Carpenters, deck builders and serious home users cut framing lumber, shelving and trim to length and angle, on site and in garages. They need a corded sliding miter saw that one person can lift onto a bench, that repeats the common angles without measuring, and that shows both edges of the coming cut on the board before the blade turns. It must hold short pieces without fingers near the blade, carry the ends of longer boards, catch most of its chips, and let the user change the blade without dismantling the saw. It works in sawdust, resin and damp air from −10 to 40 °C, often on outlets without a dependable earth.

| Item | Target or limit |
|---|---|
| Volume | 30,000 a year |
| Factory cost | at most US$130 |
| Mass | at most 22 kg |
| Width, packed for carrying | at most 620 mm |
| Board support | at least 380 mm each side of the blade |
| Blade (standard, replaceable) | 254 mm, bore 15.88 mm, kerf 2.8 mm, marked 6,000 rpm maximum |
| Rim speed, no load | at least 55 m/s |
| Supply | 120 V, 15 A household circuit |
| Square cut | at least 65 mm high, 300 mm wide |
| Miter | at least 45° each way; repeatable at 0, 15, 22.5, 30 and 45° |
| Bevel | 45° each way; there, 38 mm lumber on at least one side and 20 mm trim on both |
| Hand force to lower the blade | at most 50 N |
| Push on the handle, anywhere in the stroke | 200 N |
| Timber resting on the table, also at its front | 300 N |
| Safety | IEC 62841-3-9; any light beam class 2 |

---

**Reaching 300 mm with a 254 mm blade**

I start with the blade, since its size is given. At the bottom of the stroke I put its centre 106.5 mm above the table, so the teeth reach 20.5 mm below the surface. The chord at the table is then 2 × √(127² − 106.5²) = 138 mm. A 300 mm board therefore needs at least 162 mm of slide. I take 226 mm.

The head could run on rails fixed to the rear arm, but those rails would stand over the work even with the head pushed back. A folding arm needs several long, accurate hinges, which the cost aim won't carry. I let the rails move with the head, through four stock linear bearings in the arm. The price is room: at full push the rail cap stands 639 mm behind the fence.

The 200 N push settles the rails. With the head fully forward, the hand is 655 mm in front of the arm. Shared between two 25 mm rails, that bends each with 100 N × 0.655 m = 65.5 N·m. The grip's middle also lies 106 mm right of the blade and the rails are 86 mm apart, which throws another 200 × 106/86 = 246 N onto the right one. Bracket and arm hold its ends parallel over 235 mm, so this adds 246 × 0.235/2 = 29 N·m. The total of 95 N·m gives 62 MPa on a section modulus of 1,534 mm³. Stiffness matters more. Over that length a 25 mm rail sags about 0.5 mm and a 20 mm rail 1.1 mm. I choose 25 mm bearing steel, hardened, ground and chromed.

The bearings set the arm's length. With the two on each rail end to end, 59 mm between centres, the front one on the right would see about (100 × 684 + 246 × 132)/59 + 346 = 2,060 N. The static rating of such a bearing is only about 1,600 N. I part them with a 70 mm acetal tube, which puts their centres 129 mm apart, and the same sum gives 1,130 N. Head and rails weigh about 11 kg, centred some 320 mm in front of that bearing, and add about 250 N. The total of 1,380 N is within the rating. Arm, rails and the room needed behind each grow by the tube's 70 mm.

**Tilting both ways through one slot**

The bevel axis lies exactly in the table's surface, so the tilted blade still crosses it on the same line. At 45° the blade's edge, 3.3 mm down at the insert's underside, lies 3.3 + 1.4 × 1.41 = 5.3 mm from the centre. A slot 11 mm wide just passes it. An axis 10 mm lower would move the cut by 10 mm and need a far wider slot.

The motor is what stops a saw from tilting right. Laid along the arbor, an 84 mm thick motor would end some 170 mm out with its underside 64 mm above the table. At 45° that corner would come to (64 − 170) × 0.707 = 75 mm below the table. So I stand the motor up, with 55° between its shaft and the arbor, and join them by a spiral bevel pair. Nine teeth on the motor and 45 on the wheel bring 24,000 rpm down to 4,800, or π × 0.254 × 80 = 64 m/s at the rim. I buy the motor and gears as a lapped set.

A lever nut squeezes the arm's hub against the table's. A pull of 100 N at 80 mm gives about 4 kN in the M10 thread. If the tilting parts weigh 13 kg, 200 mm from the axis, they ask for 18 N·m near 45°. Tilted right, a 200 N push on the off-centre grip adds 200 × 0.106 = 21 N·m, and a slip would swing a running blade sideways. Of these 39 N·m, bare faces would hold only 4,000 × 0.15 × 0.041 = 25 N·m. So I glue a ring of brake lining, 1.5 mm thick, to the arm's hub. It rubs between radii of 40.5 and 46.5 mm, and with a friction of 0.35 it holds 4,000 × 0.35 × 0.0435 = 61 N·m. Damp and resin may lower the friction, and below about 0.22 the arm would slip, so the lock is to be tested wet and dirty. Adjustable screws set zero and both ends.

**Angles that repeat**

The table turns on a shoulder screw and a milled ring about 230 mm across. A sprung lever drops a tapered nose into one of nine notches; it seats on its flanks, clear of the floor, so wear doesn't bring back play. The lever has 0.16 mm between its guides, which at a radius of 171 mm is 0.05°. A threaded rod in the front grip locks any angle between. The long front arm reaches well past the base, so an adjustable foot under it carries timber laid there.

**The head, its guard and the light**

The head swings 49° on a 12 mm pin, and a torsion spring lifts it. A hard push at the bottom goes into the depth screw, only 39 mm from the pivot: 200 × 376/39 = 1.9 kN. That is why the screw bears on a steel angle and not on the bare casting.

A slotted link pulls the clear lower guard open as the head falls, and a spring shuts it. The slot also lets thick work lift the guard on two rollers. For a blade change, two slackened screws let guard and plate swing clear, and a push pin holds the spindle.

A laser in the blade's flange would mark one edge, and only with the blade spinning. I fix two 1 mW line modules to the carriage, one for each edge. Chips leave through a 38 mm outlet to a zipped bag.

The board supports are 8 mm steel rods that slide into the base. At full reach, 100 N on one bends each leg with 50 N × 180 mm, or 180 MPa, so they are for board ends and not for leaning on. The vise post drops into a socket on either side of the fence.

**Making 30,000 a year**

Base, table, fences, arm, bracket and guard are hollow A380 die castings, mostly with 3 mm walls, drafted and ribbed, and machined mainly where they locate or take screws. The volume pays for the dies. Iron of the same walls would weigh 2.7 times as much, and magnesium would cost more than the mass limit asks for. Handle, knobs and trigger are glass-filled nylon, and the lower guard's rim is polycarbonate. Flat brackets are stamped, and the special pins are cold-headed. One knob moulding serves eight places and one small spring five. Motor, blade, bearings, brake lining, switch, lasers and standard screws are bought.

Assembly starts with the base, then the table with its lever and stop screws, then the fence. The arm follows with its lining glued on and its bearings and their tubes closed in. The bracket's rails pass through it from the front, and buffers and cap close the rear. The head is built apart: arbor, wheel, gear case, motor, handle and wiring. It joins the bracket by the pivot pin. Blade, guard, link, bag, supports and vise come last.

**Verdicts**

- Square cut: met. The teeth meet the table from 363 mm in front of the fence to 1 mm behind it; I rate the width at 349 mm. The foot of the gear case's joint stands about 74 mm above the table. Timber 76 mm high needs the stop raised 2 mm, which leaves a sliver at the fence's foot.
- Miter: met, 51.5° each way with all nine notches.
- Bevel: 45° each way, met. I estimate 39 mm of height to the left and 27 mm to the right, to be tested.
- Blade fit, blade speed and rim speed: met at 4,800 rpm and 64 m/s.
- Supply: met on rating, 1,800 W at 120 V; double insulation needs no earth.
- Mass: 20.2 kg by design against 22 kg. That margin is thin, so a first saw is to be weighed.
- Packed width: met, 558 mm with the supports and sliding fences in.
- Board support: met, 426 mm each side.
- Short pieces: missed where they end within about 140 mm of the blade, since the vise pad swings no nearer. Its arm must grow or its sockets move inward.
- Chips: the share that the bag catches isn't known and must be measured.
- Sawdust, resin and damp from −10 to 40 °C: not shown. Slides, guard and switches need a trial in them.
- Hand force: about 30 N at the bottom by estimate, to be tested.
- 200 N on the handle: met by these sums, but only with the front foot down. Without it, and with the head fully forward, the hand pushes 268 mm beyond the base's feet, and 200 N × 0.268 m = 54 N·m beats the 198 N × 0.207 m = 41 N·m of a weight over the base's middle, so the saw tips. The manual must ask for the foot or for a bolted base. With the head fully forward the front right bearing carries about 1,380 N of its 1,600 N. With the head tilted well to the right between the stops, the bevel lock holds 61 N·m against 39 N·m after a pull of 100 N. The lining's grip in damp and resin is to be tested.
- 300 N on the table: to be tested, with the front foot down.
- Safety and beam class: to be tested.
- Cost: not costed; pieces and assembly must be priced against US$130 before release. Stock bearings, the bought gear set and the shared knobs and springs serve it.

Some compromises stay. For 45° of miter together with 45° of bevel, the sliding fence on that side must be lifted out. For a left bevel the vise moves to the right socket. The head spring works hard, at an estimated 1,115 MPa or 0.7 of its wire's strength, so its life needs a test.

design.py (build123d, millimetres) builds the pieces and their assembly, and ends with product, the parts list, where each made piece names the folder of its shop programs. Its other words: bodies: what moves as one, the first standing still; joins: how the copies of a body hold; joints: a tree, each at 0 in the pose drawn; after: joints that move first; holds_by: the pair that keeps a setting, or hand, or load; stops: copies that meet at the end of a range; loops: pins that close a linkage; couples: gears, screws, belts and cables; followers: pushed along until they touch; springs: their two ends; cables: drawn only; order: each copy with the way it comes from, and how far; show: about six seconds of the product at work; comes_out: pulls right out; window: a spring in windows of both bodies; carries: the load of its use; yearly: how many are made in a year; spec: the ratings, loads, sizes and flows of such a product. Part 1 of 4:

FILE: design.py
"""10-inch dual-bevel sliding compound miter saw with twin laser."""
from collections import namedtuple
from functools import cache
from math import acos, asin, atan, atan2, cos, degrees, dist, hypot, log, pi, radians, sin, sqrt, tan

from build123d import *


CUT, KEEP, TOOL = Mode.SUBTRACT, Mode.INTERSECT, Mode.PRIVATE
PLANES = {"x": (Plane.YZ, 1), "y": (Plane.XZ, -1), "z": (Plane.XY, 1)}
PITCH = {3: 0.5, 4: 0.7, 5: 0.8, 6: 1, 8: 1.25, 10: 1.5}
SIDES = (1, -1)
X, Y, Z = Vector(1, 0, 0), Vector(0, 1, 0), Vector(0, 0, 1)
Drilled = namedtuple("Drilled", "at along d depth kind", defaults=["drill"])  # kind: drill, tap or ream


def polar(r, angle, centre=(0, 0)):
    return centre[0] + r * cos(radians(angle)), centre[1] + r * sin(radians(angle))


def turned(point, angle):
    return polar(hypot(*point), degrees(atan2(point[1], point[0])) + angle)


def placed(place, hole):
    return hole._replace(at=(place * Pos(hole.at)).position, along=(place * Pos(hole.along)).position - place.position)


def side_place(side):
    """Middle of a platform's outer wall, at the height of the side handle's screws; x points out."""
    return Pos(side * (SIDE_X - GRIP_Z * tan(radians(SIDE_DRAFT))), GRIP_Y, GRIP_Z) * Rot(Z=90 - 90 * side) * Rot(Y=-SIDE_DRAFT)


def swung(u, v, *radius):
    """Where a point of the gear case lies on the head; v runs from the arbor toward the motor."""
    return *[p + q for p, q in zip(ARBOR, turned((u, v), SWING))], *radius


def stop_screw(side, pin, d):
    """The hole through the hub's skirt for a screw that meets a pin at (x, z), and the way from its mouth to the pin."""
    x, z = polar(1, 90 - side * 88.5)
    way = (side * HUB_HALF - pin[0]) * x + (SKIRT_Z - pin[1]) * z
    return Drilled(Vector(pin[0] + way * x, STOP_SCREW_Y, pin[1] + way * z), Vector(-x, 0, -z), 5, 11, "tap"), way - d / 2


def raised(point):
    """Where a point (y, z) of the head lies with the head up."""
    return tuple(p + q for p, q in zip(PIVOT, turned(point, -RAISED)))


# ---------------------------------------------------------------- sizes
# base
WALL, STOCK = 3, 0.5  # die-cast wall and machining stock
TABLE_Z, DISC_R, SKIRT_Z = 90, 142, 45
TRACK_Z, TRACK_R, RING_R = 63, (108, 122), 125  # the ring that the table slides on
DECK = [(142, 43.5), (168, 37.5), (177, 34)]
RIM_R, RIM_Z, ARCH_R = 178, 12, 182
SIDE_X, BACK_Y, SIDE_DRAFT = 246, 53, 2
SIDE_ARCH = [(-68, -1), (-52, 9), (4, 9), (22, -1)]
FOOT, FOOT_H = (217, 178), 20
DETENTS, NOSE_X, NOSE_W, NOTCH_Z = (0, 15, -15, 22.5, -22.5, 30, -30, 45, -45), -24, 8, 27.5
NOSE_Z, FLANK = (28.6, 38), 10  # the detent's nose seats on its flanks, clear of the notch's floor
POINTER_ANGLE, POINTER_Z = -19, 60
WING_Y, WING_Z, WING_D, WING_X, WING_IN = (16, -78), 24, 8, 413, 185
WING_GUIDE, WING_PIN, WING_PIN_IN = (203, 207.5), (3, 14), 4  # a cross pin stops each wing at its inner guide
WING_LOCK_X, WING_LOCK_RISE = 226, 20  # the thumbscrews rise clear of the rear legs
WING_LOCK_WAY = Vector(0, *polar(1, WING_LOCK_RISE))
PAD_AT, PAD_R, PAD_Z = (219.5, -97), 16, 79
GRIP_Y, GRIP_Z, GRIP_SPAN, GRIP_HALF, GRIP_OUT = -43.5, 76, 26.5, 56, 28
FENCE_BOLTS = [(s * x, y) for s in SIDES for x, y in ((156, 27), (203, 25))]
SPRUE_AT, SPREADER_D = (55, 0), 18  # the hole that the die's spreader leaves
GRIP_HOLES = [placed(side_place(s), Drilled((0, v * GRIP_SPAN, 0), -X, 4, 9, "tap")) for s in SIDES for v in SIDES]
WING_LOCKS = [Drilled(Vector(s * WING_LOCK_X, WING_Y[0], WING_Z) + 38.5 * WING_LOCK_WAY, -WING_LOCK_WAY, 6, 12, "tap") for s in SIDES]
FENCE_HOLES = [Drilled((*at, TABLE_Z), -Z, 6, 15, "tap") for at in FENCE_BOLTS]
CENTRE_HOLE = Drilled((0, 0, TRACK_Z), -Z, 8, 17, "tap")
BASE_HOLES = [*FENCE_HOLES, CENTRE_HOLE, *GRIP_HOLES, *WING_LOCKS,
              *[Drilled((s * SIDE_X, y, WING_Z), -s * X, WING_D + 0.5, 48) for s in SIDES for y in WING_Y],
              *[Drilled((s * FOOT[0], v * FOOT[1], FOOT_H), -Z, 8.5, 7) for s in SIDES for v in SIDES],
              *[Drilled((s * PAD_AT[0], PAD_AT[1], PAD_Z), -Z, 3.4, 4) for s in SIDES]]

# table
NOSE_Y, ARM_HALF = -401, 35
HUB_R, HUB_Y = 47, (128, 180)  # the bevel hub; its axis lies in the table top
HUB_HALF, FACED_Y = HUB_R + 1.2, 95
INSERT_HALF, INSERT_Y, INSERT_T, KERF_HALF = 28, (-372, 30), 3, 5.5
INSERT_Z = TABLE_Z - 0.3  # just under the top, so that the work never catches
TROUGH_Z, DRAIN_AT = 67, (0, -75)  # the spreader's hole lets dust out
GUTTER_HALF, GUTTER_Y, GUTTER_Z = 7, (-366, -135), 64.5  # room under the teeth where the rails stand out
ROD_Z, ROD_LENGTH, ROD_IN_GRIP = 57, 350, 71
LEVER_PIVOT, LEVER_X, LEVER_SPRING = (-281, 55), (-30.5, -10.3), (-19, -236)
LEVER_WINDOW = [(-348, SKIRT_Z - 1), (-344, TRACK_Z), (-302, TRACK_Z), (-300, SKIRT_Z - 1)]
PROP_AT = (11.5, -368)
# bevel stops: two pins of the arm reach through the hub's face and meet three screws, which set 0 and 45 degrees either way
BEVEL, ZERO_R, ZERO_ANGLE, ZERO_D, STOP_R, STOP_PIN, STOP_IN, STOP_WALL = 45, 35, 240, 5.94, 26, (8, 20), 13, 2.2
ZERO_AT, STOP_AT = polar(ZERO_R, ZERO_ANGLE, (0, TABLE_Z)), polar(STOP_R, 270, (0, TABLE_Z))
STOP_SCREW_Y, STOP_SCREW_L = 174.8, 35
BEVEL_STOPS = [*[stop_screw(s, polar(STOP_R, 270 + s * BEVEL, (0, TABLE_Z)), STOP_PIN[0]) for s in SIDES], stop_screw(-1, ZERO_AT, ZERO_D)]
PIVOT_L = 10  # shoulder screw ISO 7379 10 x 10
GUIDE_X, GUIDE_Y, GUIDE_Z = (LEVER_X[0] - 0.08, LEVER_X[1] + 0.08), (-199, -175), 56  # the detent lever's milled guides
POINTER_PLACE = Rot(Z=POINTER_ANGLE) * Pos(0, (POINTER_Z - SKIRT_Z) * tan(radians(1.5)) - DISC_R, POINTER_Z) * Rot(X=-1.5)
POINTER_HOLE = placed(POINTER_PLACE, Drilled((0, 0, 0), Y, 4, 9, "tap"))
INSERT_HOLES = [Drilled((s * 23.5, y, INSERT_Z - INSERT_T), -Z, 3, 7, "tap") for s in SIDES for y in (-340, -170, 0)]
LEVER_BOSS_X, LEVER_PIN, DETENT_LIFT = -36.5, (6, 26.6, 5.5), 4.4
PROP_HOLE = Drilled((*PROP_AT, 42), Z, 6, 20, "tap")
PIVOT_HOLE = Drilled((0, 0, TRACK_Z + PIVOT_L - 0.1), -Z, 10, 11, "ream")
TABLE_HOLES = [*INSERT_HOLES, POINTER_HOLE, PROP_HOLE, PIVOT_HOLE, Drilled((0, NOSE_Y, ROD_Z), Y, 8, 14, "tap"),
               Drilled((LEVER_BOSS_X, *LEVER_PIVOT), X, 6.1, 10), Drilled((LEVER_X[1] + 0.3, *LEVER_PIVOT), X, 5, 7, "tap"),
               Drilled((0, HUB_Y[1], TABLE_Z), -Y, 10, 10, "tap"), *[hole for hole, _ in BEVEL_STOPS]]

# detent lever
LEVER_TOP = [(-169, 42), (-226, 50), (-246, 50), (-272, 56), (-300, 59), (-311, 49), (-354, 48), (-362, 33), (-390, 39)]
LEVER_UNDER = [(-390, 35.3), (-360, 28.8), (-351.8, 44.4), (-309.5, 45.4), (-298.8, 55.2), (-272.5, 52.3), (-245.5, 46.4), (-226.3, 46.4), (-169, 38.4)]
LEVER_WEB = [(-390, 31), (-357, 23), (-348, 36.5), (-306, 37.5), (-294, 45.5), (-255, 43), (-215, 37), (-169, 38)]
LEVER_FACE, THUMB_X = NOSE_X - NOSE_W / 2, -52

# wings
WING_R, WING_TIP = 12, -168

# fence
FENCE_X, FENCE_Z, FENCE_T, FENCE_FOOT = 238, 117, 15, 5
BRIDGE_R, FENCE_GAP = (33, 69, 73), 0.5
GROOVE_X, GROOVE_Y, GROOVE_Z, GROOVE_CUT = 85, (4.2, 11), 105.5, 6  # its front wall is milled parallel to the face
FENCE_LOCK_X, FENCE_LOCK_Z = 180, 112
POST_AT, POST_D, POST_Z = (-225, 33), 16, (TABLE_Z, 216)
POST_LOCK_Z, POST_NECK = 107, (14.6, 7)  # the thumbscrew bears in a neck of the post
INCH, RULE_Z, TICK, TICK_DEEP = 25.4, 96, 1, 0.3
RULE = [(s * INCH * k / 8, 12 if k % 8 == 0 else 9 if k % 2 == 0 else 6) for s in SIDES for k in range(24, 75)]
FENCE_LOCKS = [Drilled((s * FENCE_LOCK_X, 19, FENCE_LOCK_Z), -Y, 6, 10.5, "tap") for s in SIDES]
POST_LOCKS = [Drilled((s * POST_AT[0], POST_AT[1] + 15, POST_LOCK_Z), -Y, 6, 10, "tap") for s in SIDES]
FENCE_DRILLED = [*[Drilled((s * POST_AT[0], POST_AT[1], FENCE_Z), -Z, POST_D + 0.5, 28) for s in SIDES], *FENCE_LOCKS, *POST_LOCKS,
                 *[Drilled((*at, TABLE_Z + FENCE_FOOT), -Z, 6.6, 6) for at in FENCE_BOLTS]]

# sliding fences
SLIDER_OUT, SLIDER_X, SLIDER_Z, SLIDER_FACE = 57, 295, 177, GROOVE_Y[0]
SLIDER_EDGE = {-1: [(174, SLIDER_Z, 3), (156, 142, 6), (85, 121)], 1: [(270, SLIDER_Z, 3), (255, 135, 5), (158, 135, 20), (85, 121)]}

# knobs and vise
HEX = {5: (8, 3.5), 6: (10, 4), 10: (16, 6.4)}  # across flats, height of head
KNOB_D, SMALL_KNOB_D, WHEEL = 32, 22, (45, 10, 11, 4)
VISE_AT, VISE_Z = (-218, -50), (183, 205)
VISE_REACH, VISE_TURN = dist(POST_AT, VISE_AT), degrees(atan2(VISE_AT[1] - POST_AT[1], VISE_AT[0] - POST_AT[0]))
WHEEL_Z, VISE_PAD_Z, VISE_PAD_H = 231, 114, 13
VISE_SCREW_L = WHEEL_Z - VISE_PAD_Z - VISE_PAD_H
VISE_HOLES = [Drilled((0, 0, 0), Z, POST_D + 0.5, 23), Drilled((VISE_REACH, 0, 0), Z, 10, 25, "tap"), Drilled((0, -16.8, 11), Y, 6, 11.5, "tap")]
VISE_DOWN = WHEEL_Z - WHEEL[2] - VISE_Z[1]
VISE_SPIGOT, VISE_FLOOR = (5, 7.5), 4  # a push-on washer keeps the pad on the spigot

# bevel arm
RAIL_X, RAIL_Z, RAIL_D, RAIL_Y = 43, 230, 25, (-5, 514)
BUSH_D, BUSH_L, BUSH_GAP = 40, 59, 70  # linear bearings LM25UU, kept apart by a tube
ARM_Y, BOSS_R = HUB_Y[1], 26
BOSS_END, SEAT_L = 380, 2 * BUSH_L + BUSH_GAP + 0.3
COVER_T, BUFFER_D, BUFFER_BORE, BUFFER_T = 4, 38, RAIL_D - 0.6, 5
CLAMP_FACE_Y, STUD_D, RELIEF_D = 212, 12, 84  # the relief keeps the bare hubs apart
LINING = (93, 81, 1.5)  # brake lining on the arm's hub, which alone rubs on the table's
ZERO_BOSS_Y, SPRING_L, SPRING_D, SPRING_WIRE = 203.5, 14, 8, 0.8
SLIDE_LOCK_Y = 374
BEVEL_POINTER_AT, BEVEL_POINTER_Y = (17, 151), ARM_Y + 1
COLUMN_Z, STEP_Y, STEP = 250, 231, 0.7
COVER_HOLES = [Drilled((s * 10, ARM_Y, RAIL_Z), Y, 4, 9, "tap") for s in SIDES]
BEVEL_POINTER_HOLES = [Drilled((s * BEVEL_POINTER_AT[0], BEVEL_POINTER_Y, BEVEL_POINTER_AT[1]), Y, 4, 9, "tap") for s in SIDES]
SLIDE_LOCK = Drilled((RAIL_X + BOSS_R - 3, SLIDE_LOCK_Y, RAIL_Z), -X, 6, 12, "tap")
STOP_SEAT = Drilled((STOP_AT[0], ARM_Y, STOP_AT[1]), Y, STOP_PIN[0] - 0.03, STOP_IN, "ream")
ARM_HOLES = [*COVER_HOLES, *BEVEL_POINTER_HOLES, SLIDE_LOCK, STOP_SEAT, Drilled((0, ARM_Y, TABLE_Z), Y, STUD_D, 35, "ream"),
             Drilled((ZERO_AT[0], ARM_Y, ZERO_AT[1]), Y, 9, 16.7, "ream"), Drilled((ZERO_AT[0], ZERO_BOSS_Y, ZERO_AT[1]), -Y, 5.2, 8)]

# bevel lock and zero pin
STUD_FRONT, JOURNAL, STUD_REAR = 19, CLAMP_FACE_Y - ARM_Y - 1, 24
BEVEL_LEVER_L, BEVEL_LEVER_HUB, BEVEL_LEVER_ANGLE = 88, 36, -41
BEVEL_LEVER_HOLE = Drilled((0, 0, 0), Z, 10, 24, "tap")
ZERO_TIP, ZERO_COLLAR, ZERO_STEM, ZERO_TAIL, ZERO_PULL = 6.4, 3.4, 11, 34.5, 6.7
ZERO_PROFILE = [(0, -ZERO_TIP), (2.6, -ZERO_TIP), (ZERO_D / 2, 0.4 - ZERO_TIP), (ZERO_D / 2, 0.1), (4.46, 0.1), (4.46, ZERO_COLLAR), (ZERO_D / 2, ZERO_COLLAR),
                (ZERO_D / 2, ZERO_STEM), (2.5, ZERO_STEM), (2.5, ZERO_TAIL), (0, ZERO_TAIL)]

# rails and their cap
CAP_Y, CAP_L, CAP_R, CAP_SCREW_Y = 490, 28, 24, 17
CAP_SCREWS = [Drilled((s * RAIL_X, CAP_SCREW_Y, -CAP_R + 0.5), Z, 6, 14, "tap") for s in SIDES]
RAIL_SCREW_Y, RAIL_NECK, CHROME = (10, 34), 0.45, 0.025  # every screw bears in a neck of its rail
RAIL_R, RAIL_L = RAIL_D / 2 - CHROME, RAIL_Y[1] - RAIL_Y[0]
RAIL_NECKS = [(RAIL_R - deep, y - RAIL_Y[0] + u) for y in (*RAIL_SCREW_Y, CAP_Y + CAP_SCREW_Y)
              for deep, u in ((0, -3.6), (RAIL_NECK, -3.1), (RAIL_NECK, 3.1), (0, 3.6))]
RAIL_PROFILE = [(RAIL_R - 0.3, 0), (RAIL_R, 1), *RAIL_NECKS, (RAIL_R, RAIL_L - 1), (RAIL_R - 0.3, RAIL_L)]

# pivot bracket
PIVOT, PIVOT_D, RAISED = (10, 275), 12, 46
BRACKET_Y, BRIDGE_Y, LEDGE_Z = (-11, 50), 7, 250
EAR_X, EAR_R = (37.5, 43.5), 24
HEAD_SPRING = dict(wire=6, r=18, wrap=8 * 360 + 90 - RAISED, pitch=6.35, first=30.5, last=32)
HEAD_SPRING_X, SLEEVE = -27.3, (25, 13, 60)
# the lasers' housing rocks on an upright ridge: its two screws swing the lines, and their wide holes let it shift and roll
LASER_Z, LASER_SCREW_X, LASER_RIDGE, GROMMET_D = 224, 9.5, 0.8, 6.5
# lock pin: pushed in through the right ear, it holds the head down for carrying; a set screw in its neck keeps it, an O-ring brakes it
LATCH_AT, LATCH_X, LATCH_D, LATCH_PUSH, LATCH_SCREW_X, LATCH_RING = polar(17, 90, PIVOT), (EAR_X[0] + 0.3, 62), 8, 5, 50, (5.5, 1.5, 22)
LATCH_L, LATCH_NECK = LATCH_X[1] - LATCH_X[0] + LATCH_PUSH, LATCH_SCREW_X - LATCH_X[0]
LATCH_PROFILE = [(0, 0), (3.2, 0), (3.95, 0.8), (3.95, LATCH_L), (8, LATCH_L), (8, LATCH_L + 2.5), (7, LATCH_L + 3.5), (0, LATCH_L + 3.5)]
LATCH_GROOVES = [(6.4, LATCH_NECK - 2, LATCH_NECK + LATCH_PUSH + 2), (LATCH_RING[0], LATCH_RING[2] - 1, LATCH_RING[2] + 1)]
LATCH_SCREW = Drilled((LATCH_SCREW_X, PIVOT[0] + 9, LATCH_AT[1]), -Y, 4, 8, "tap")
PIVOT_SCREW = Drilled((LATCH_SCREW_X, PIVOT[0] + PIVOT_D, PIVOT[1]), -Y, 6, 10, "tap")  # holds the pivot pin, which slips in by hand
BRACKET_CORES = [(PIVOT, PIVOT_D - 0.7), (LATCH_AT, LATCH_D - 0.5)]
ROOF_HOLE = Drilled((20, 42, LEDGE_Z - 0.55), -Z, GROMMET_D, 5)  # the lasers' lead comes in here
STOP_SCREW, STOP_TOP, STOP_T, STOP_Y = (-24, 259), 271.7, 3, (-58, -16)
STOP_LAND, STOP_RELIEF = STOP_TOP - STOP_T, 1.6  # the depth stop lies on the left ear's lug
ANCHOR_HOLES = [Drilled((-EAR_X[1], PIVOT[0] + y, PIVOT[1]), X, 5, 8, "tap") for y in (20, -14)]
STOP_HOLE = Drilled((-EAR_X[1], *STOP_SCREW), X, 5, 8, "tap")
RAIL_SCREWS = [Drilled((s * RAIL_X, y, RAIL_Z - 18.5), Z, 6, 9.5, "tap") for s in SIDES for y in RAIL_SCREW_Y]
BRACKET_HOLES = [*ANCHOR_HOLES, STOP_HOLE, ROOF_HOLE, *RAIL_SCREWS,
                 Drilled((-EAR_X[1], *PIVOT), X, PIVOT_D + 0.03, EAR_X[1] + LATCH_X[1] + 2, "ream"),
                 Drilled((LATCH_X[1], *LATCH_AT), -X, LATCH_D, LATCH_X[1] - EAR_X[0] + 1), LATCH_SCREW, PIVOT_SCREW,
                 Drilled((HEAD_SPRING_X, PIVOT[0] + HEAD_SPRING["r"] - 0.45, LEDGE_Z - 0.3), -Z, 7, 5.4),
                 *[Drilled((x, BRIDGE_Y, LASER_Z), Y, 4.5 if x else GROMMET_D, 5) for x in (-LASER_SCREW_X, 0, LASER_SCREW_X)]]

# anchor plate, depth stop and lasers
STRIP, JOGGLE, JOGGLE_ANGLE = 2.5, 4, 20
SHOULDER_D, SHOULDER_L, SHOULDER_THREAD = 8, STRIP + 0.3, 10.5
ANCHOR = (92, 336)
ANCHOR_L, ANCHOR_ANGLE, ANCHOR_BEND = dist(ANCHOR, PIVOT), degrees(atan2(ANCHOR[1] - PIVOT[1], ANCHOR[0] - PIVOT[0])), 59
ANCHOR_EDGE = [(-23, -23, 22), (42, -24, 30), (55, -13), (78, -13), (ANCHOR_L + 11, -11, 10), (ANCHOR_L + 11, 11, 10), (78, 14), (55, 14), (42, 13),
               (18, 23, 20), (-23, 23, 22)]
ANCHOR_PUNCHED = [((0, 0), 9), ((ANCHOR_L, 0), 5.2), *[(turned((h.at[1] - PIVOT[0], 0), ANCHOR_ANGLE), 5.5) for h in ANCHOR_HOLES]]
STOP_REACH, STOP_LOW = 20, 251.5
LASER_L, LASER_D, MODULE_L, LASER_TILT = 23, 6, 14, 30  # each fan of 60 degrees runs from level to steeply down
LASERS = [Pos(x, 5.2 - LASER_L, z) * Rot(X=LASER_TILT - 90) for x, z in ((-1.4, 5), (1.4, -7))]  # one for each edge of the kerf
WINDOW_T, LASER_FRONT = 1.5, 3.5 - LASER_L

# upper guard; the head is drawn level, with its origin on the pivot
CHOP = 49
ARBOR, GUARD_R, GUARD_HALF, GUARD_LOW = (-203, -68), 138, 14, -84
HEAD_HALF, HEAD_HUB_R = EAR_X[0] - 0.08, 24.5
PORT_Y, PORT_LOW, CHUTE_Z, PORT_TOP, PORT_D = -60, 18, 21, 52, 38
PLATE_AT, PLATE_R, PLATE_X = (-200, -60), 66, -18
PLATE_SCREWS, PLATE_SLOT = [(-144.5, -38.5), (-255, -72)], (-251, -85)  # the front screw lies in an open slot
LATCH_HOLE = Drilled((HEAD_HALF - 0.4, *polar(dist(LATCH_AT, PIVOT), 90 + RAISED - CHOP)), -X, LATCH_D + 0.5, 7.5)
DEPTH_X, DEPTH_Y, LUG_Z = -37.5, (-39, -57), (15, 23)
HANDLE_Z, HANDLE_SEATS = (76, 92, 108), [(44, -122), (44, -153)]
LUG_X, LUG_Y, LUG_ROOT = 22, (-163, -112), (46, 1)  # the handle's lug stands off the guard
LUG_UNDER, LUG_TOP = HANDLE_Z[0] - 4.5, HANDLE_Z[0] + 1.3
CASE_X, BEARING_X, BEARING_SEAT = 18, 15, 34.98  # bearing 6003
SWING = 10  # the motor leans forward about the arbor
CASE_SCREWS, CASE_DOWELS = [swung(s * u, v) for u, v in ((36, -8), (53, 38)) for s in SIDES], [swung(s * 38, 14) for s in SIDES]
CASE_EDGE = [swung(14, -30, 15), swung(44, -16, 8), swung(61, 30, 15), swung(61, 45, 6), swung(46, 56), swung(46, 87.5, 6), swung(-46, 87.5, 6), swung(-46, 58),
             (-271, -28, 5), (-271, -54, 5), swung(-44, -16, 8), swung(-14, -30, 15)]
PLATE_HOLES = [Drilled((PLATE_X, *at), X, 5, 9.5, "tap") for at in PLATE_SCREWS]
CASE_HOLES = [Drilled((CASE_X, *at), -X, 5, 9.5, "tap") for at in CASE_SCREWS]

GUARD_HOLES = [*PLATE_HOLES, *CASE_HOLES, LATCH_HOLE, *[Drilled((CASE_X, *at), -X, 3.97, 9, "ream") for at in CASE_DOWELS],
               Drilled((-HEAD_HALF, 0, 0), X, PIVOT_D + 0.03, 2 * HEAD_HALF + 2, "ream"),
               Drilled((DEPTH_X, DEPTH_Y[0], LUG_Z[1]), -Z, 5, 10, "tap"), Drilled((DEPTH_X, DEPTH_Y[1], LUG_Z[1]), -Z, 6, 10.5, "tap"),
               *[Drilled((*at, HANDLE_Z[0]), -Z, 4.5, 8) for at in HANDLE_SEATS]]

# drive: a spiral bevel pair in grease; the pinion is cut on the motor's shaft, and the wheel comes lapped to it
MODULE, BACKLASH, SPIRAL, SHAFT_ANGLE, APEX_X = 1, 0.1, 30, 55, 17

PINION, GEAR, SHIFT, GEAR_W, GEAR_BORE = 9, 45, 0.3, 9, 12
GEAR_CONE = degrees(atan2(sin(radians(SHAFT_ANGLE)), PINION / GEAR + cos(radians(SHAFT_ANGLE))))
CONE_L = MODULE * GEAR / 2 / sin(radians(GEAR_CONE))
MOTOR_PLACE = Pos(APEX_X, *ARBOR) * Rot(X=SWING) * Rot(Y=90 - SHAFT_ANGLE)  # z along the motor, from the cones' apex
MOTOR_FACE, MOTOR_FLANGE, MOTOR_END, MOTOR_D, SNOUT_D, MOTOR_PITCH = 77, 4, 195, 74, 24, (32, 36)
MOTOR_SCREWS = [(u * MOTOR_PITCH[0], v * MOTOR_PITCH[1]) for u in SIDES for v in SIDES]
MOTOR_HOLES = [placed(MOTOR_PLACE, Drilled((*at, MOTOR_FACE), -Z, 5, 10, "tap")) for at in MOTOR_SCREWS]
CASE_FLANGE, CASE_TOP, TAIL_X, CASE_SLANT = 5, 92, 43, 68  # the slant keeps the case over the fence at full right bevel

# spindle lock: a sprung pin that a finger pushes into one of two notches in the gear's back
LOCK_R, LOCK_ANGLE, LOCK_X, LOCK_BOSS = 17.5, 60, TAIL_X, 12
LOCK_AT, LOCK_TIP, LOCK_COLLAR, LOCK_STEM, LOCK_PUSH = polar(LOCK_R, LOCK_ANGLE, ARBOR), 3.5, 9, LOCK_BOSS + SPRING_L, 4.5
LOCK_PROFILE = [(0, 0), (2.4, 0), (2.95, 0.6), (2.95, LOCK_TIP), (3.95, LOCK_TIP), (3.95, LOCK_COLLAR), (2.95, LOCK_COLLAR), (2.95, LOCK_STEM - 1),
                (2.5, LOCK_STEM - 1), (2.5, LOCK_STEM + 5.5), (0, LOCK_STEM + 5.5)]
CASE_DRILLED = [*MOTOR_HOLES, *[Drilled((CASE_X, *at), X, 5.5, 6) for at in CASE_SCREWS], *[Drilled((CASE_X, *at), X, 4.03, 7, "ream") for at in CASE_DOWELS],
                Drilled((LOCK_X, *LOCK_AT), X, 8, LOCK_COLLAR), Drilled((LOCK_X, *LOCK_AT), X, 6.1, LOCK_BOSS + 1)]

# blade and arbor
BLADE_D, BLADE_BORE, BLADE_T, BLADE_TEETH = 254, 15.88, 2, 40  # 5/8 inch arbor hole
FLANGE_D, FLANGE_T, FLATS = 50, 6, 13
NOSE_END, COLLAR_X, KEY = -6, BLADE_T / 2 + FLANGE_T, (4, 27, 41)  # key DIN 6885 4 x 4 x 14
ARBOR_STEPS = [(BLADE_BORE - 0.04, COLLAR_X), (22, BEARING_X), (17.01, BEARING_X + 10), (GEAR_BORE + 0.03, TAIL_X), (8.005, TAIL_X + 7)]
BOLT_HOLE = Drilled((0, 0, NOSE_END), Z, 8, 16, "tap")  # left-hand thread
FLANGE_PROFILE = [(6, 0.6), (19, 0.6), (19.6, 0), (FLANGE_D / 2, 0), (FLANGE_D / 2, 2.5), (13, FLANGE_T), (6, FLANGE_T)]

# motor housing, dust elbow and bag
HOUSING_EAR, HOUSING_R = 3.5, 42
# a tower on the housing carries the handle, and the motor's wires run down inside it
TOWER, TOWER_X, TOWER_ROOF, DUCT = (-24, 12, 121, 156), 31, 4.4, (-3.5, 9.3, 130.5, 145)
TOWER_BOLT, TOWER_HEAD, WIRE_AT, WIRE_D = (44, -243), HANDLE_Z[1] + 7, (46, -225), 11
TOWER_HOLE = placed(MOTOR_PLACE.inverse(), Drilled((*TOWER_BOLT, HANDLE_Z[0]), -Z, 5.5, TOWER_ROOF + 1))  # drilled, not cored
HOUSING_Z = (MOTOR_FACE + MOTOR_FLANGE, MOTOR_END + 7)
ELBOW_Z, ELBOW_NECK, NECK_D = 72, 48, 42
ELBOW_END, BARB = CHUTE_Z - ELBOW_Z - 4.2, 0.8  # its barb lies under the chute's roof
CLOTH, CUFF_BORE, CUFF_L = 0.8, NECK_D - 0.08, 24
# along the bag from the elbow's bend: its lower and upper seam, and half its width
BAG_ROWS = [(36, -22.6, 22.6, 22.6), (42, -22.6, 22.6, 22.6), (48, -22.8, 22.7, 22.7), (75, -33, 23.3, 23.3), (110, -43, 25, 24), (145, -58, 29, 25),
            (175, -96, 35, 26), (205, -113, 46, 27), (240, -105, 62, 27), (280, -100, 76, 27), (320, -94, 86, 26), (355, -85, 80, 23),
            (385, -77, 44, 19), (410, -70, -6, 14), (432, -66, -44, 8), (442, -63, -55, 3)]

# lower guard: origin on its own pivot, angles from +y toward +z
GUARD_PIVOT, GUARD_ARC = (-208, -56), (187, 333)
SHELL_ARC = (270 - 72.5, 270 + 72.5)
SHELL = [(100, -29.2), (139, -19.5), (144, -14), (144, 14), (141, 18), (116, 19.8)]
SHELL_IN = [(116, 17.7), (140, 16), (142, 13.4), (142, -13.2), (138, -17.7), (100, -27.1)]
FRAME_X = 10
FRAME_IN = [(71, -32), (89, -32), (139, -19.53), (144.03, -14), (144.3, FRAME_X)]
FRAME_OUT = [(146.8, FRAME_X), (146.3, -15), (140.3, -21.6), (89.5, -34.3), (71, -34.3)]
ROLLER, ROLLER_R, ROLLER_ANGLE, AXLE = (16, 3.9, 6), 149, GUARD_ARC[1] + 3.5, (4, 32)  # the guard's end runs over thick work on two rollers
ROLLER_AT = polar(ROLLER_R, ROLLER_ANGLE)
RIVETS = [polar(79, 193 + 44.5 * k) for k in range(4)]
HUB_FACE, HUB_FLANGE, HUB_RIM = -37, (-32, -29.5), (70.5, 86)
# the hub's edge stands back to clear 38 mm work at left bevel, and its stud lies low, so that the guard opens early
HUB_EDGE = [(-100, -100), (100, -100), (100, -75), (66, -12), (-19, 39, 20), (-71, -6), (-100, -11)]
HUB_ARROW = [[(42, -11), (30, -11), (30, -12.6), (40.4, -12.6), (40.4, -24), (42, -24)],
             *[[polar(r + dr, a) for dr, angles in ((0.8, (-31, -44, -57)), (-0.8, (-57, -44, -31))) for a in angles] for r in (33, 39)]]
STUD_AT, HOOK_AT = polar(27, 166), polar(21.5, 100)
LINK_X = -EAR_X[1] - STRIP - 0.1
HUB_HOLES = [Drilled((PLATE_X - SHOULDER_L + 0.1, 0, 0), -X, 5, 11.8, "tap"), Drilled((LINK_X + 0.1, *STUD_AT), X, 5, 13.5, "tap"),
             Drilled((HUB_FACE, *HOOK_AT), X, 4, 6.5, "tap"),
             *[Drilled((HUB_FLANGE[0], *at), X, 4.1, 4) for at in RIVETS]]
HUB_IN = [(0, HUB_FACE + 2.5), (61, HUB_FACE + 2.5), (67, HUB_FACE + 5), (67.3, HUB_FLANGE[1])]
PLATE_LOW, TAB_HALF, TAB_HIGH = -80, 6, 8
TAB_Y = GUARD_PIVOT[0] + 28

# link
LINK_STUD, LINK_KNEE = raised((GUARD_PIVOT[0] + STUD_AT[0], GUARD_PIVOT[1] + STUD_AT[1])), (-102, 432)
LINK_L, LINK_ANGLE, LINK_BEND = dist(ANCHOR, LINK_KNEE), degrees(atan2(LINK_KNEE[1] - ANCHOR[1], LINK_KNEE[0] - ANCHOR[0])), 178
LINK_END = turned((LINK_STUD[0] - ANCHOR[0], LINK_STUD[1] - ANCHOR[1]), -LINK_ANGLE)
LINK_HALF = 11.5

# handle
SKIN = 2.5
HANDLE_EDGE = [(25, -82, 9), (25, -392, 9), (106.5, -404, 300), (188, -392, 9), (188, -297, 14), (150, -278, 20), (94, -277, 20), (67, -252, 30), (65, -176, 10),
               (94, -164, 10), (94, -82, 9)]
FINGER_ROOM = (49, 163, -360, -307)
HANDLE_SCREWS = [(65.5, -385), (147.5, -385), (37, -321), (175.5, -330), (141, -290), (66, -272)]
TRIGGER_AT, TRIGGER_Z, TRIGGER_BACK, TRIGGER_SWING = (39, -369), (85, 99), -366, 2.4
BAR_Y, BAR_MID, BAR_TRAVEL, BAR_Z, FINGER_X = -392.6, 106.5, 4.5, (84, 100), 128
SWITCH = (74, 118, -388, -372.5, 84, 100)
PLUNGER_X, PLUNGER_TRAVEL, RETURN_X = 108, 3, 137
CORD_X, CORD_D, CLAMP_Y, CLIP_SPAN = 43.5, 8.6, -100, 18  # cord SJT 14/2
BOARD_AT, BOARD_SIZE, BOARD_Z, BOARD_SCREW_Y, PAD_Y = (75, -131), (28, 48), 87, 19.5, 19
TRANSFORMER = (32, 59.5, -205, -172.5, 81, 103)  # EI 30
BUTTON_AT, BUTTON_BODY, BUTTON_PUSH = (42, -270), (13, 18, 85), 3  # the lasers' switch, on top of the handle
LASER_LEAD_D, CLIP_T = 3.6, 3

# standard heads and nuts
PAN = {2.9: (5.5, 2.41), 3: (5.6, 2.4), 4: (8, 3.1), 4.2: (8, 3.49), 5: (9.5, 3.7)}
NUT = {5: (8, 4.7), 10: (16, 8.4)}
LOCK_WASHER = (10, 5.3, 0.6)  # DIN 6798 A


# ---------------------------------------------------------------- features
def shape(*corners):
    """A sketch through corners (u, v) or (u, v, radius)."""
    with BuildSketch() as sketch:
        Polygon(*[c[:2] for c in corners], align=None)
        for c in corners:
            if len(c) > 2:
                fillet(sketch.vertices().sort_by_distance((*c[:2], 0))[0], c[2])
    return sketch.sketch


def rect(u0, u1, v0, v1, r=0):
    return shape(*[(u, v, r) if r else (u, v) for u, v in ((u0, v0), (u1, v0), (u1, v1), (u0, v1))])


def both(*half):
    """A sketch that is symmetric about u = 0, from its right half."""
    return shape(*half, *[(-c[0], *c[1:]) for c in half[::-1] if c[0]])


def disc(at, r, *more, less=()):
    """A circle, joined to other sketches or cut by them."""
    with BuildSketch() as sketch:
        with Locations(at):
            Circle(r)
        for other in more:
            add(other)
        for other in less:
            add(other, mode=CUT)
    return sketch.sketch


def without(sketch, *others):
    with BuildSketch() as rest:
        add(sketch)
        add(list(others), mode=CUT)
    return rest.sketch


def inset(sketch, by):
    with BuildSketch() as smaller:
        add(sketch)
        offset(amount=-by, kind=Kind.INTERSECTION)
    return smaller.sketch


def level(axis, height, at=(0, 0)):
    plane, sign = PLANES[axis]
    return plane.location * Pos(*at, sign * height)


def feature(solid, mode):
    if mode != TOOL:
        add(solid, mode=mode)
    return solid


def pad(sketch, start, end, axis="z", draft=1.5, edge=0, mode=Mode.ADD):
    """Extrudes a sketch along an axis; it narrows from start to end, where its edge may be rounded."""
    height = (end - start) * PLANES[axis][1]
    solid = Solid.extrude(sketch.face(), (0, 0, abs(height)))
    if draft:
        solid = solid.draft(solid.faces().sort_by(Axis.Z)[1:-1], Plane.XY, draft)
    if edge:
        solid = solid.fillet(edge, solid.faces().sort_by(Axis.Z)[-1].edges())
    return feature(level(axis, start) * (solid if height > 0 else solid.mirror(Plane.XY)), mode)


def spin(profile, axis="z", at=(0, 0), arc=(0, 360), mode=Mode.ADD):
    """Revolves corners (radius, height) about an axis."""
    section = Plane.XZ * shape(*[(c[0], c[1] * PLANES[axis][1], *c[2:]) for c in profile]).face()
    return feature(level(axis, 0, at) * Rot(Z=arc[0]) * Solid.revolve(section, arc[1] - arc[0], Axis.Z), mode)


def post(at, d, start, end, axis="z", draft=1.5, mode=Mode.ADD):
    """A round boss, or a cored hole, that narrows from start to end."""
    return spin([(0, start), (d / 2, start), (d / 2 - abs(end - start) * tan(radians(draft)), end), (0, end)], axis, at, mode=mode)


def trim(origin, normal):
    """Takes off all that lies beyond a plane."""
    add(Plane(origin, z_dir=normal) * Solid.make_box(2000, 2000, 1000, Plane((-1000, -1000, 0))), mode=CUT)


def block(x0, x1, y0, y1, z0, z1):
    return Solid.make_box(abs(x1 - x0), abs(y1 - y0), abs(z1 - z0), Plane((min(x0, x1), min(y0, y1), min(z0, z1))))


def pilot(hole):
    """Size and depth of the drill that makes a hole, or goes before its tap or reamer."""
    if hole.kind == "tap":
        return round(hole.d - PITCH[hole.d] + 0.01, 1), hole.depth + 2 * PITCH[hole.d]
    return (round(hole.d - 0.2, 1), hole.depth + 0.5) if hole.kind == "ream" else (hole.d, hole.depth)


def drill(holes):
    for hole in holes:
        d, depth = pilot(hole)
        mouth = [(hole.d / 2, -1), (hole.d / 2, hole.depth), (d / 2, hole.depth)] if d < hole.d else [(d / 2, -1)]
        section = Plane.XZ * shape((0, -1), *mouth, (d / 2, depth), (0, depth + 0.3 * d)).face()
        add(Plane(hole.at, z_dir=hole.along) * Solid.revolve(section, 360, Axis.Z), mode=CUT)


def core(holes, depth):
    """Tapered leads that the die forms for holes along its pull."""
    for hole in holes:
        r = pilot(hole)[0] / 2 - 0.3
        add(Solid.make_cone(r, r - (depth + 1) * tan(radians(2)), depth + 1, Plane(Vector(hole.at) - Vector(hole.along), z_dir=hole.along)), mode=CUT)


def torsion(wire, r, wrap, pitch, first, last):
    """A right-hand torsion spring about z that starts at (r, 0, 0), with two straight legs."""
    coil = Edge.make_helix(pitch, pitch * wrap / 360, r)
    path = Wire([Edge.make_line((r, -first), coil @ 0), coil, Edge.make_line(coil @ 1, coil @ 1 + polar(last, wrap + 90))])
    return Solid.sweep(Face(Wire.make_circle(wire / 2, Plane(path @ 0, z_dir=path % 0))), path, is_frenet=True)


def spiral_bevel(teeth, cone, shift, hand, start, end):
    """Spherical involute teeth on a cone whose apex is the origin, between two planes; in mid-face one tooth points along +x."""
    pressure, cone = atan(tan(radians(20)) / cos(radians(SPIRAL))), radians(cone)
    base = asin(sin(cone) * cos(pressure))
    involute = lambda a: acos(min(cos(a) / cos(base), 1)) / sin(base) - acos(min(tan(base) / tan(a), 1))
    half = lambda a: (pi / 2 + 2 * shift * tan(pressure) - BACKLASH / MODULE) / teeth + involute(cone) - involute(a)
    twist = lambda length: hand * tan(radians(SPIRAL)) / sin(cone) * log(length / (CONE_L - GEAR_W / 2))
    cones, sections = [cone + (shift + rise) * MODULE / CONE_L for rise in (-1.1, -0.1, 0.85)], []
    for z in [start + (end - start) * k / 8 for k in range(9)]:
        flank = lambda k, side: [(*polar(z * tan(a), degrees(2 * pi * k / teeth + twist(z / cos(a)) + side * half(a))), z) for a in cones]
        with BuildLine() as section:
            for k in range(teeth):
                up, down = flank(k, -1), flank(k, 1)
                ThreePointArc(*up)
                Line(up[-1], down[-1])
                ThreePointArc(*down[::-1])
                Line(down[0], flank(k + 1, -1)[0])
        sections.append(section.wire())
    return Solid.make_loft(sections)


def joggled(outline, holes, start):
    """A strip along x whose far part is set up by two opposite bends, the first at start."""
    a, r = radians(JOGGLE_ANGLE), STRIP
    x0 = start + r * tan(a / 2)
    x1, shift = x0 + JOGGLE / tan(a), STRIP * tan(a / 2)
    with BuildPart() as strip:
        pad(outline, -1, 10, draft=0)
        pad(shape((-50, 0), (x0 + shift, 0, r + STRIP), (x1 + shift, JOGGLE, r), (400, JOGGLE), (400, JOGGLE + STRIP),
                  (x1, JOGGLE + STRIP, r + STRIP), (x0, STRIP, r), (-50, STRIP)), -100, 100, "y", 0, mode=KEEP)
        for at, d in holes:
            post(at, d, -1, 10, draft=0, mode=CUT)
    return strip.part


# ---------------------------------------------------------------- base, table and fence
def pad_outline(grow):
    r = PAD_R + grow
    return disc((0, 0), r, both((r - 2, -3), (r - 4, -22 - grow, 4)))


def leg(wall):
    """A splayed leg along x with its conical foot; with a wall, the room under it."""
    reach, slope = hypot(*FOOT), 3.8
    with BuildPart() as part:
        pad(shape((160, -33 + wall), (reach, -18 + wall), (reach, 18 - wall), (160, 33 - wall)), 0, 30, draft=7)
        trim((reach - 17, 0, FOOT_H - 1 - 1.4 * wall), (sin(radians(slope)), 0, cos(radians(slope))))
        spin([(0, 0), (29.5 - wall, 0), (29 - wall, 4), (19 - wall, FOOT_H - 1.5 - 1.3 * wall), (16 - wall, FOOT_H - 1.3 * wall), (0, FOOT_H - 1.3 * wall)],
             at=(reach, 0))
        if not wall:
            flute = pad(shape((-72, -17, 3), (-6, -8, 3), (-6, 8, 3), (-72, 17, 3)), 1, -2, draft=20, mode=TOOL)
            add(Pos(reach - 17, 0, FOOT_H - 1) * Rot(Y=slope) * flute, mode=CUT)
    rear = Rot(Z=degrees(atan2(FOOT[1], FOOT[0]))) * part.part
    return [one for right in (rear, rear.mirror(Plane.XZ)) for one in (right, right.mirror(Plane.YZ))]


def platform(wall):
    """Both side platforms; with a wall, the room under them."""
    plan = without(shape((100, BACK_Y), (SIDE_X, BACK_Y, 9), (SIDE_X, -84, 12), (237, -116, 8), (205, -116, 8), (146, -29), (100, -29)),
                   disc((0, 0), DISC_R + 1))
    with BuildPart() as part:
        pad(inset(plan, wall) if wall else plan, 0, TABLE_Z - wall if wall else TABLE_Z + STOCK, draft=SIDE_DRAFT)
        if wall:  # bosses and the wall that guides the wing
            add(Pos(*PAD_AT) * pad(pad_outline(3.9), TABLE_Z, PAD_Z - WALL, mode=TOOL), mode=CUT)
            for at in FENCE_BOLTS[:2]:
                post(at, 13, TABLE_Z, TABLE_Z - 13, mode=CUT)
            pad(rect(*WING_GUIDE, -90, BACK_Y + 9), TABLE_Z, WING_Z - 9, draft=0.8, mode=CUT)
            pad(rect(WING_LOCK_X - 8, WING_LOCK_X + 8, BACK_Y - 9.5, BACK_Y + 9), TABLE_Z, WING_Z + 4, draft=1, mode=CUT)
            for v in SIDES:
                pad(rect(SIDE_X - 9.5, SIDE_X + 9, GRIP_Y + v * GRIP_SPAN - 5, GRIP_Y + v * GRIP_SPAN + 5), TABLE_Z, GRIP_Z - 6, mode=CUT)
        mirror(about=Plane.YZ)
    return part.part


def base_arches():
    return [post((0, 0), 2 * ARCH_R, -1, RIM_Z, draft=10, mode=TOOL),
            *[pad(shape(*SIDE_ARCH), s * (SIDE_X - 8), s * (SIDE_X + 4), "x", 0, mode=TOOL) for s in SIDES]]


@cache
def cast_base():
    with BuildPart() as hollow:
        spin([(0, 0), (RIM_R - 2, 0), (174, 31.5, 2), (167, 34.5), (141.5, 40.5), (RING_R - 3.5, 41, 3), (RING_R - 4, TRACK_Z - 4, 2), (0, TRACK_Z - 4)])
        cheeks = pad(rect(NOSE_X - 7, NOSE_X + 7, -182, -163), 40, NOTCH_Z - WALL, mode=TOOL)
        add([Rot(Z=angle) * cheeks for angle in DETENTS], mode=CUT)
    with BuildPart() as base:
        spin([(0, 0), (RIM_R + 1, 0), (*DECK[2], 2), DECK[1], DECK[0], (RING_R, 44, 1), (RING_R - 0.5, TRACK_Z - 1), (TRACK_R[1] + 0.5, TRACK_Z - 1),
              (TRACK_R[1], TRACK_Z + STOCK), (TRACK_R[0], TRACK_Z + STOCK), (TRACK_R[0] - 1, TRACK_Z - 1), (16, TRACK_Z - 1), (15, TRACK_Z + STOCK),
              (0, TRACK_Z + STOCK)])
        pad(rect(-200, 200, -98, BACK_Y - 3), 0, 33, draft=SIDE_DRAFT)
        add([platform(0), *leg(0)])
        pad(rect(-197, 197, -95, BACK_Y - 6), 0, 30, draft=SIDE_DRAFT, mode=CUT)
        add([hollow.part, platform(WALL), *leg(WALL)], mode=CUT)
        add(base_arches(), mode=CUT)
        # centre boss and ribs
        post((0, 0), 18, TRACK_Z - 3, TRACK_Z - 14)
        post(SPRUE_AT, SPREADER_D, TRACK_Z - 4, TRACK_Z, draft=2, mode=CUT)
        rib = pad(rect(7, RING_R - 2, -1.6, 1.6), TRACK_Z - 3, TRACK_Z - 20, mode=TOOL)
        add([Rot(Z=30 + 60 * k) * rib for k in range(6)])
        for s in SIDES:
            add(Pos(s * PAD_AT[0], PAD_AT[1]) * pad(pad_outline(0.7), TABLE_Z + 1, PAD_Z, mode=TOOL), mode=CUT)
        core([*FENCE_HOLES, CENTRE_HOLE], 9)
        # detent notches and the miter scale
        notch = pad(rect(NOSE_X - NOSE_W / 2, NOSE_X + NOSE_W / 2, -186, -165), NOSE_Z[1], NOTCH_Z, draft=FLANK, mode=TOOL)
        add([Rot(Z=angle) * notch for angle in DETENTS], mode=CUT)
        deck = Pos(0, -DECK[0][0], DECK[0][1]) * Rot(X=degrees(atan2(DECK[0][1] - DECK[1][1], DECK[1][0] - DECK[0][0])))
        add([Rot(Z=POINTER_ANGLE + k) * deck * block(-0.45, 0.45, -4, -22 if k % 15 == 0 else -17 if k % 5 == 0 else -13, -0.4, 1) for k in range(-47, 48)],
            mode=CUT)
    return base.part


def make_base():
    with BuildPart() as base:
        add(cast_base())
        trim((0, 0, TABLE_Z), Z)
        post((0, 0), 2 * TRACK_R[1] + 4, TRACK_Z, TRACK_Z + 2, draft=0, mode=CUT)
        drill(BASE_HOLES)
    return base.part


def table_plan(wall):
    arm = both((38 - wall, -100), (38 - wall, -232), (ARM_HALF - wall, -244), (ARM_HALF - wall, -368), (20 - wall / 2, NOSE_Y + wall, 4))
    return disc((0, 0), DISC_R - wall, arm, rect(wall - HUB_HALF, HUB_HALF - wall, 100, HUB_Y[1] - 5.8 if wall else HUB_Y[1] + 5))


def table_arch():
    return pad(shape(*LEVER_WINDOW), -ARM_HALF - 4, ARM_HALF + 4, "x", 0, mode=TOOL)


def stop_window():
    """The way of the arm's two pins through the hub's face."""
    with BuildSketch() as window:
        with Locations((0, TABLE_Z)):
            add([sector(STOP_R - 4.7, STOP_R + 4.7, 212, 328, 3), sector(STOP_R, ZERO_R + 4, 231, 294, 3)])
    return pad(window.sketch, HUB_Y[1] + STOCK, HUB_Y[1] - 7.6, "y", mode=TOOL)

@cache
def cast_table():
    face = HUB_Y[1] + STOCK
    with BuildPart() as dome:
        spin([(0, HUB_Y[0]), (HUB_R, HUB_Y[0], 4), (HUB_R, face), (0, face)], "y", (0, TABLE_Z))
        trim((0, 0, TABLE_Z - 1), -Z)
        trim((0, HUB_Y[0], TABLE_Z), (0, -1, 0.03))
    with BuildPart() as hollow:
        post((0, TABLE_Z - 1), 2 * (HUB_R - WALL), HUB_Y[0], HUB_Y[1], "y", 0)
        pad(rect(-50, 50, HUB_Y[0] + WALL, HUB_Y[1] - 6.8), TABLE_Z - WALL - 1, 140, draft=1, mode=KEEP)
        pad(table_plan(WALL), SKIRT_Z, TABLE_Z - WALL - 0.5)
        # room and bosses for the stop screws
        pad(rect(-43, 43, 170, HUB_Y[1] - STOP_WALL), SKIRT_Z, TABLE_Z - 14.5, draft=0.6)
        for s in SIDES:
            pad(rect(s * 40.5, s * 52, STOP_SCREW_Y - 6.5, face + 2), TABLE_Z + 20, ZERO_AT[1] - 6, draft=0.6, mode=CUT)
    with BuildPart() as table:
        pad(table_plan(0), SKIRT_Z, TABLE_Z + STOCK)
        add(block(-DISC_R, DISC_R, FACED_Y, 200, TABLE_Z - STOCK, 100), mode=CUT)
        add(dome.part)
        trim((0, face, 0), Y)
        add(hollow.part, mode=CUT)
        # trough, sliding ring, ribs and bosses
        pad(rect(-INSERT_HALF - 2.3, INSERT_HALF + 2.3, INSERT_Y[0] - 3, INSERT_Y[1] + 3, 8), TABLE_Z - 1, INSERT_Z - INSERT_T - WALL)
        pad(rect(-22.5, 22.5, INSERT_Y[0] + 1, INSERT_Y[1] - 1, 7), TABLE_Z - 4, TROUGH_Z - WALL)
        pad(rect(-GUTTER_HALF - WALL, GUTTER_HALF + WALL, GUTTER_Y[0] - WALL, GUTTER_Y[1] + WALL, 5), TROUGH_Z - 1, GUTTER_Z - WALL)
        spin([(112.5, TABLE_Z - 2), (113.2, TRACK_Z - STOCK), (116.8, TRACK_Z - STOCK), (117.5, TABLE_Z - 2)])
        rib = pad(rect(27, 114, -1.6, 1.6), TABLE_Z - 2, TABLE_Z - 20, mode=TOOL)
        add([Rot(Z=angle) * rib for angle in (20, 160, 200, 340)])
        for s in SIDES:
            pad(rect(s * 20 - 1.8, s * 20 + 1.8, 22, HUB_Y[0] + 2), TABLE_Z - 2, TROUGH_Z - 1)
            pad(rect(s * 20 - 1.8, s * 20 + 1.8, HUB_Y[0] + 2.5, HUB_Y[1] - 5), TABLE_Z + 40, TABLE_Z - 14, draft=0.6)
            pad(rect(s * 7.5 - 3, s * 7.5 + 3, -152, -148), TROUGH_Z - 1, ROD_Z - 6)
        pad(rect(-36.5, GUIDE_X[0] + 0.8, *GUIDE_Y), TABLE_Z - 2, SKIRT_Z - 4, draft=0.5)
        pad(rect(GUIDE_X[1] - 0.6, -4.6, *GUIDE_Y), TROUGH_Z - 1, SKIRT_Z - 4, draft=0.5)
        for hole in INSERT_HOLES:
            post(hole.at[:2], 8, TABLE_Z - 4, TABLE_Z - 14)
        post((0, 0), 24, TROUGH_Z - 1, TRACK_Z + 0.4)
        pad(rect(-36.5, -31.2, -221.4, -214.6), TABLE_Z - 2, SKIRT_Z, draft=0.5)
        post((-34.6, -218), 5.6, SKIRT_Z, 29)
        post(PROP_AT, 13.6, TABLE_Z - 2, PROP_HOLE.at[2], draft=1)
        post(LEVER_SPRING, 6, TROUGH_Z - 2, 53.5)
        pad(rect(-8, 8, NOSE_Y + 2, NOSE_Y + 10), TABLE_Z - 2, ROD_Z - 8, draft=1)
        pad(rect(LEVER_X[1] + 0.1, -4.3, LEVER_PIVOT[0] - 7, LEVER_PIVOT[0] + 7), TROUGH_Z - 1, LEVER_PIVOT[1] - 6, draft=1)
        pad(rect(LEVER_BOSS_X - 0.2, -33, LEVER_PIVOT[0] - 8, LEVER_PIVOT[0] + 8), SKIRT_Z, LEVER_PIVOT[1] + 8, draft=1)
        add(Rot(Z=POINTER_ANGLE) * pad(rect(-5, 5, 2 - DISC_R, 7.5 - DISC_R), TABLE_Z - 2, POINTER_Z - 6, draft=1, mode=TOOL))
        add([table_arch(), stop_window()], mode=CUT)
        pad(rect(-INSERT_HALF - 0.4, INSERT_HALF + 0.4, INSERT_Y[0] - 0.9, INSERT_Y[1] + 0.9, 8), TABLE_Z + 1, INSERT_Z - INSERT_T, mode=CUT)
        pad(rect(-19.5, 19.5, INSERT_Y[0] + 4, INSERT_Y[1] - 4, 4), TABLE_Z, TROUGH_Z, edge=2, mode=CUT)
        pad(rect(-GUTTER_HALF, GUTTER_HALF, *GUTTER_Y, 2), TROUGH_Z + 2, GUTTER_Z, mode=CUT)
        post((0, 0), 20, TROUGH_Z - 1, PIVOT_HOLE.at[2] + STOCK)
        post(DRAIN_AT, SPREADER_D, TROUGH_Z - WALL, TROUGH_Z + 1, draft=2, mode=CUT)
        core([PROP_HOLE], 21)
        core([PIVOT_HOLE], 7)
        # bevel scale
        for k in range(-45, 46, 5):
            x, z = polar(HUB_R, 90 + k, (0, TABLE_Z))
            add(block(x - 0.4, x + 0.4, HUB_Y[1] - (20 if k % 15 == 0 else 13), HUB_Y[1] - 2, z - 0.7, z + 2), mode=CUT)
    return table.part


def make_table():
    with BuildPart() as table:
        add(cast_table())
        add(block(-DISC_R, DISC_R, NOSE_Y, FACED_Y + 1, TABLE_Z, 100), mode=CUT)
        post((0, 0), 24, PIVOT_HOLE.at[2], TABLE_Z, draft=0, mode=CUT)
        post((0, 0), 2 * TRACK_R[1], TRACK_Z, TRACK_Z - 1, draft=0, mode=CUT)
        add(block(*GUIDE_X, GUIDE_Y[0] - 1, GUIDE_Y[1] + 1, 0, GUIDE_Z), mode=CUT)
        trim((0, HUB_Y[1], 0), Y)
        drill(TABLE_HOLES)
    return table.part


def make_kerf_insert():
    with BuildPart() as insert:
        pad(rect(-INSERT_HALF, INSERT_HALF, *INSERT_Y, 8), -INSERT_T, 0)
        pad(rect(-KERF_HALF, KERF_HALF, INSERT_Y[0] + 5, INSERT_Y[1] - 5, 2), 0, -INSERT_T, mode=CUT)
        for hole in INSERT_HOLES:
            spin([(0, 0), (3.45, 0), (2, -1.45), (2, -INSERT_T), (0, -INSERT_T)], at=hole.at[:2], mode=CUT)
    return insert.part


def make_miter_pointer():
    with BuildPart() as pointer:
        pad(rect(-6.5, 6.5, -14, -11.3), 0, -12, "y")
        pad(both((7, 0), (6, -6), (0.5, -12)), -10, -15, draft=0, mode=KEEP)
        pad(both((6.5, 6, 3), (6.5, -14)), 0, -2.5, "y")
        post((0, 0), 4.5, 0, -2.5, "y", 0, CUT)
    return pointer.part


def make_detent_lever():
    with BuildPart() as lever:
        for end in (LEVER_X[0], LEVER_FACE + 1.5):
            pad(shape(*LEVER_TOP, *LEVER_WEB), LEVER_FACE, end, "x", 0.6)
        pad(shape(*LEVER_TOP, *LEVER_UNDER), LEVER_FACE, LEVER_X[1], "x", 0.6)
        pad(shape(*LEVER_TOP[-2:], *LEVER_UNDER[:2]), LEVER_FACE, THUMB_X, "x", 0.6, 1)
        with BuildPart():
            pad(shape((-169, 40), (-169.3, NOSE_Z[0]), (-173, NOSE_Z[0]), (-173.3, 40)), LEVER_FACE, LEVER_FACE + NOSE_W, "x", 0.6)
            for s in SIDES:
                trim((NOSE_X + s * NOSE_W / 2, 0, NOSE_Z[1]), (s, 0, -tan(radians(FLANK))))
        for end in LEVER_X:
            post(LEVER_PIVOT, 13, LEVER_FACE, end, "x", 0.6)
        post(LEVER_PIVOT, 6.45, LEVER_X[1], LEVER_X[0], "x", 0.5, CUT)
    return lever.part
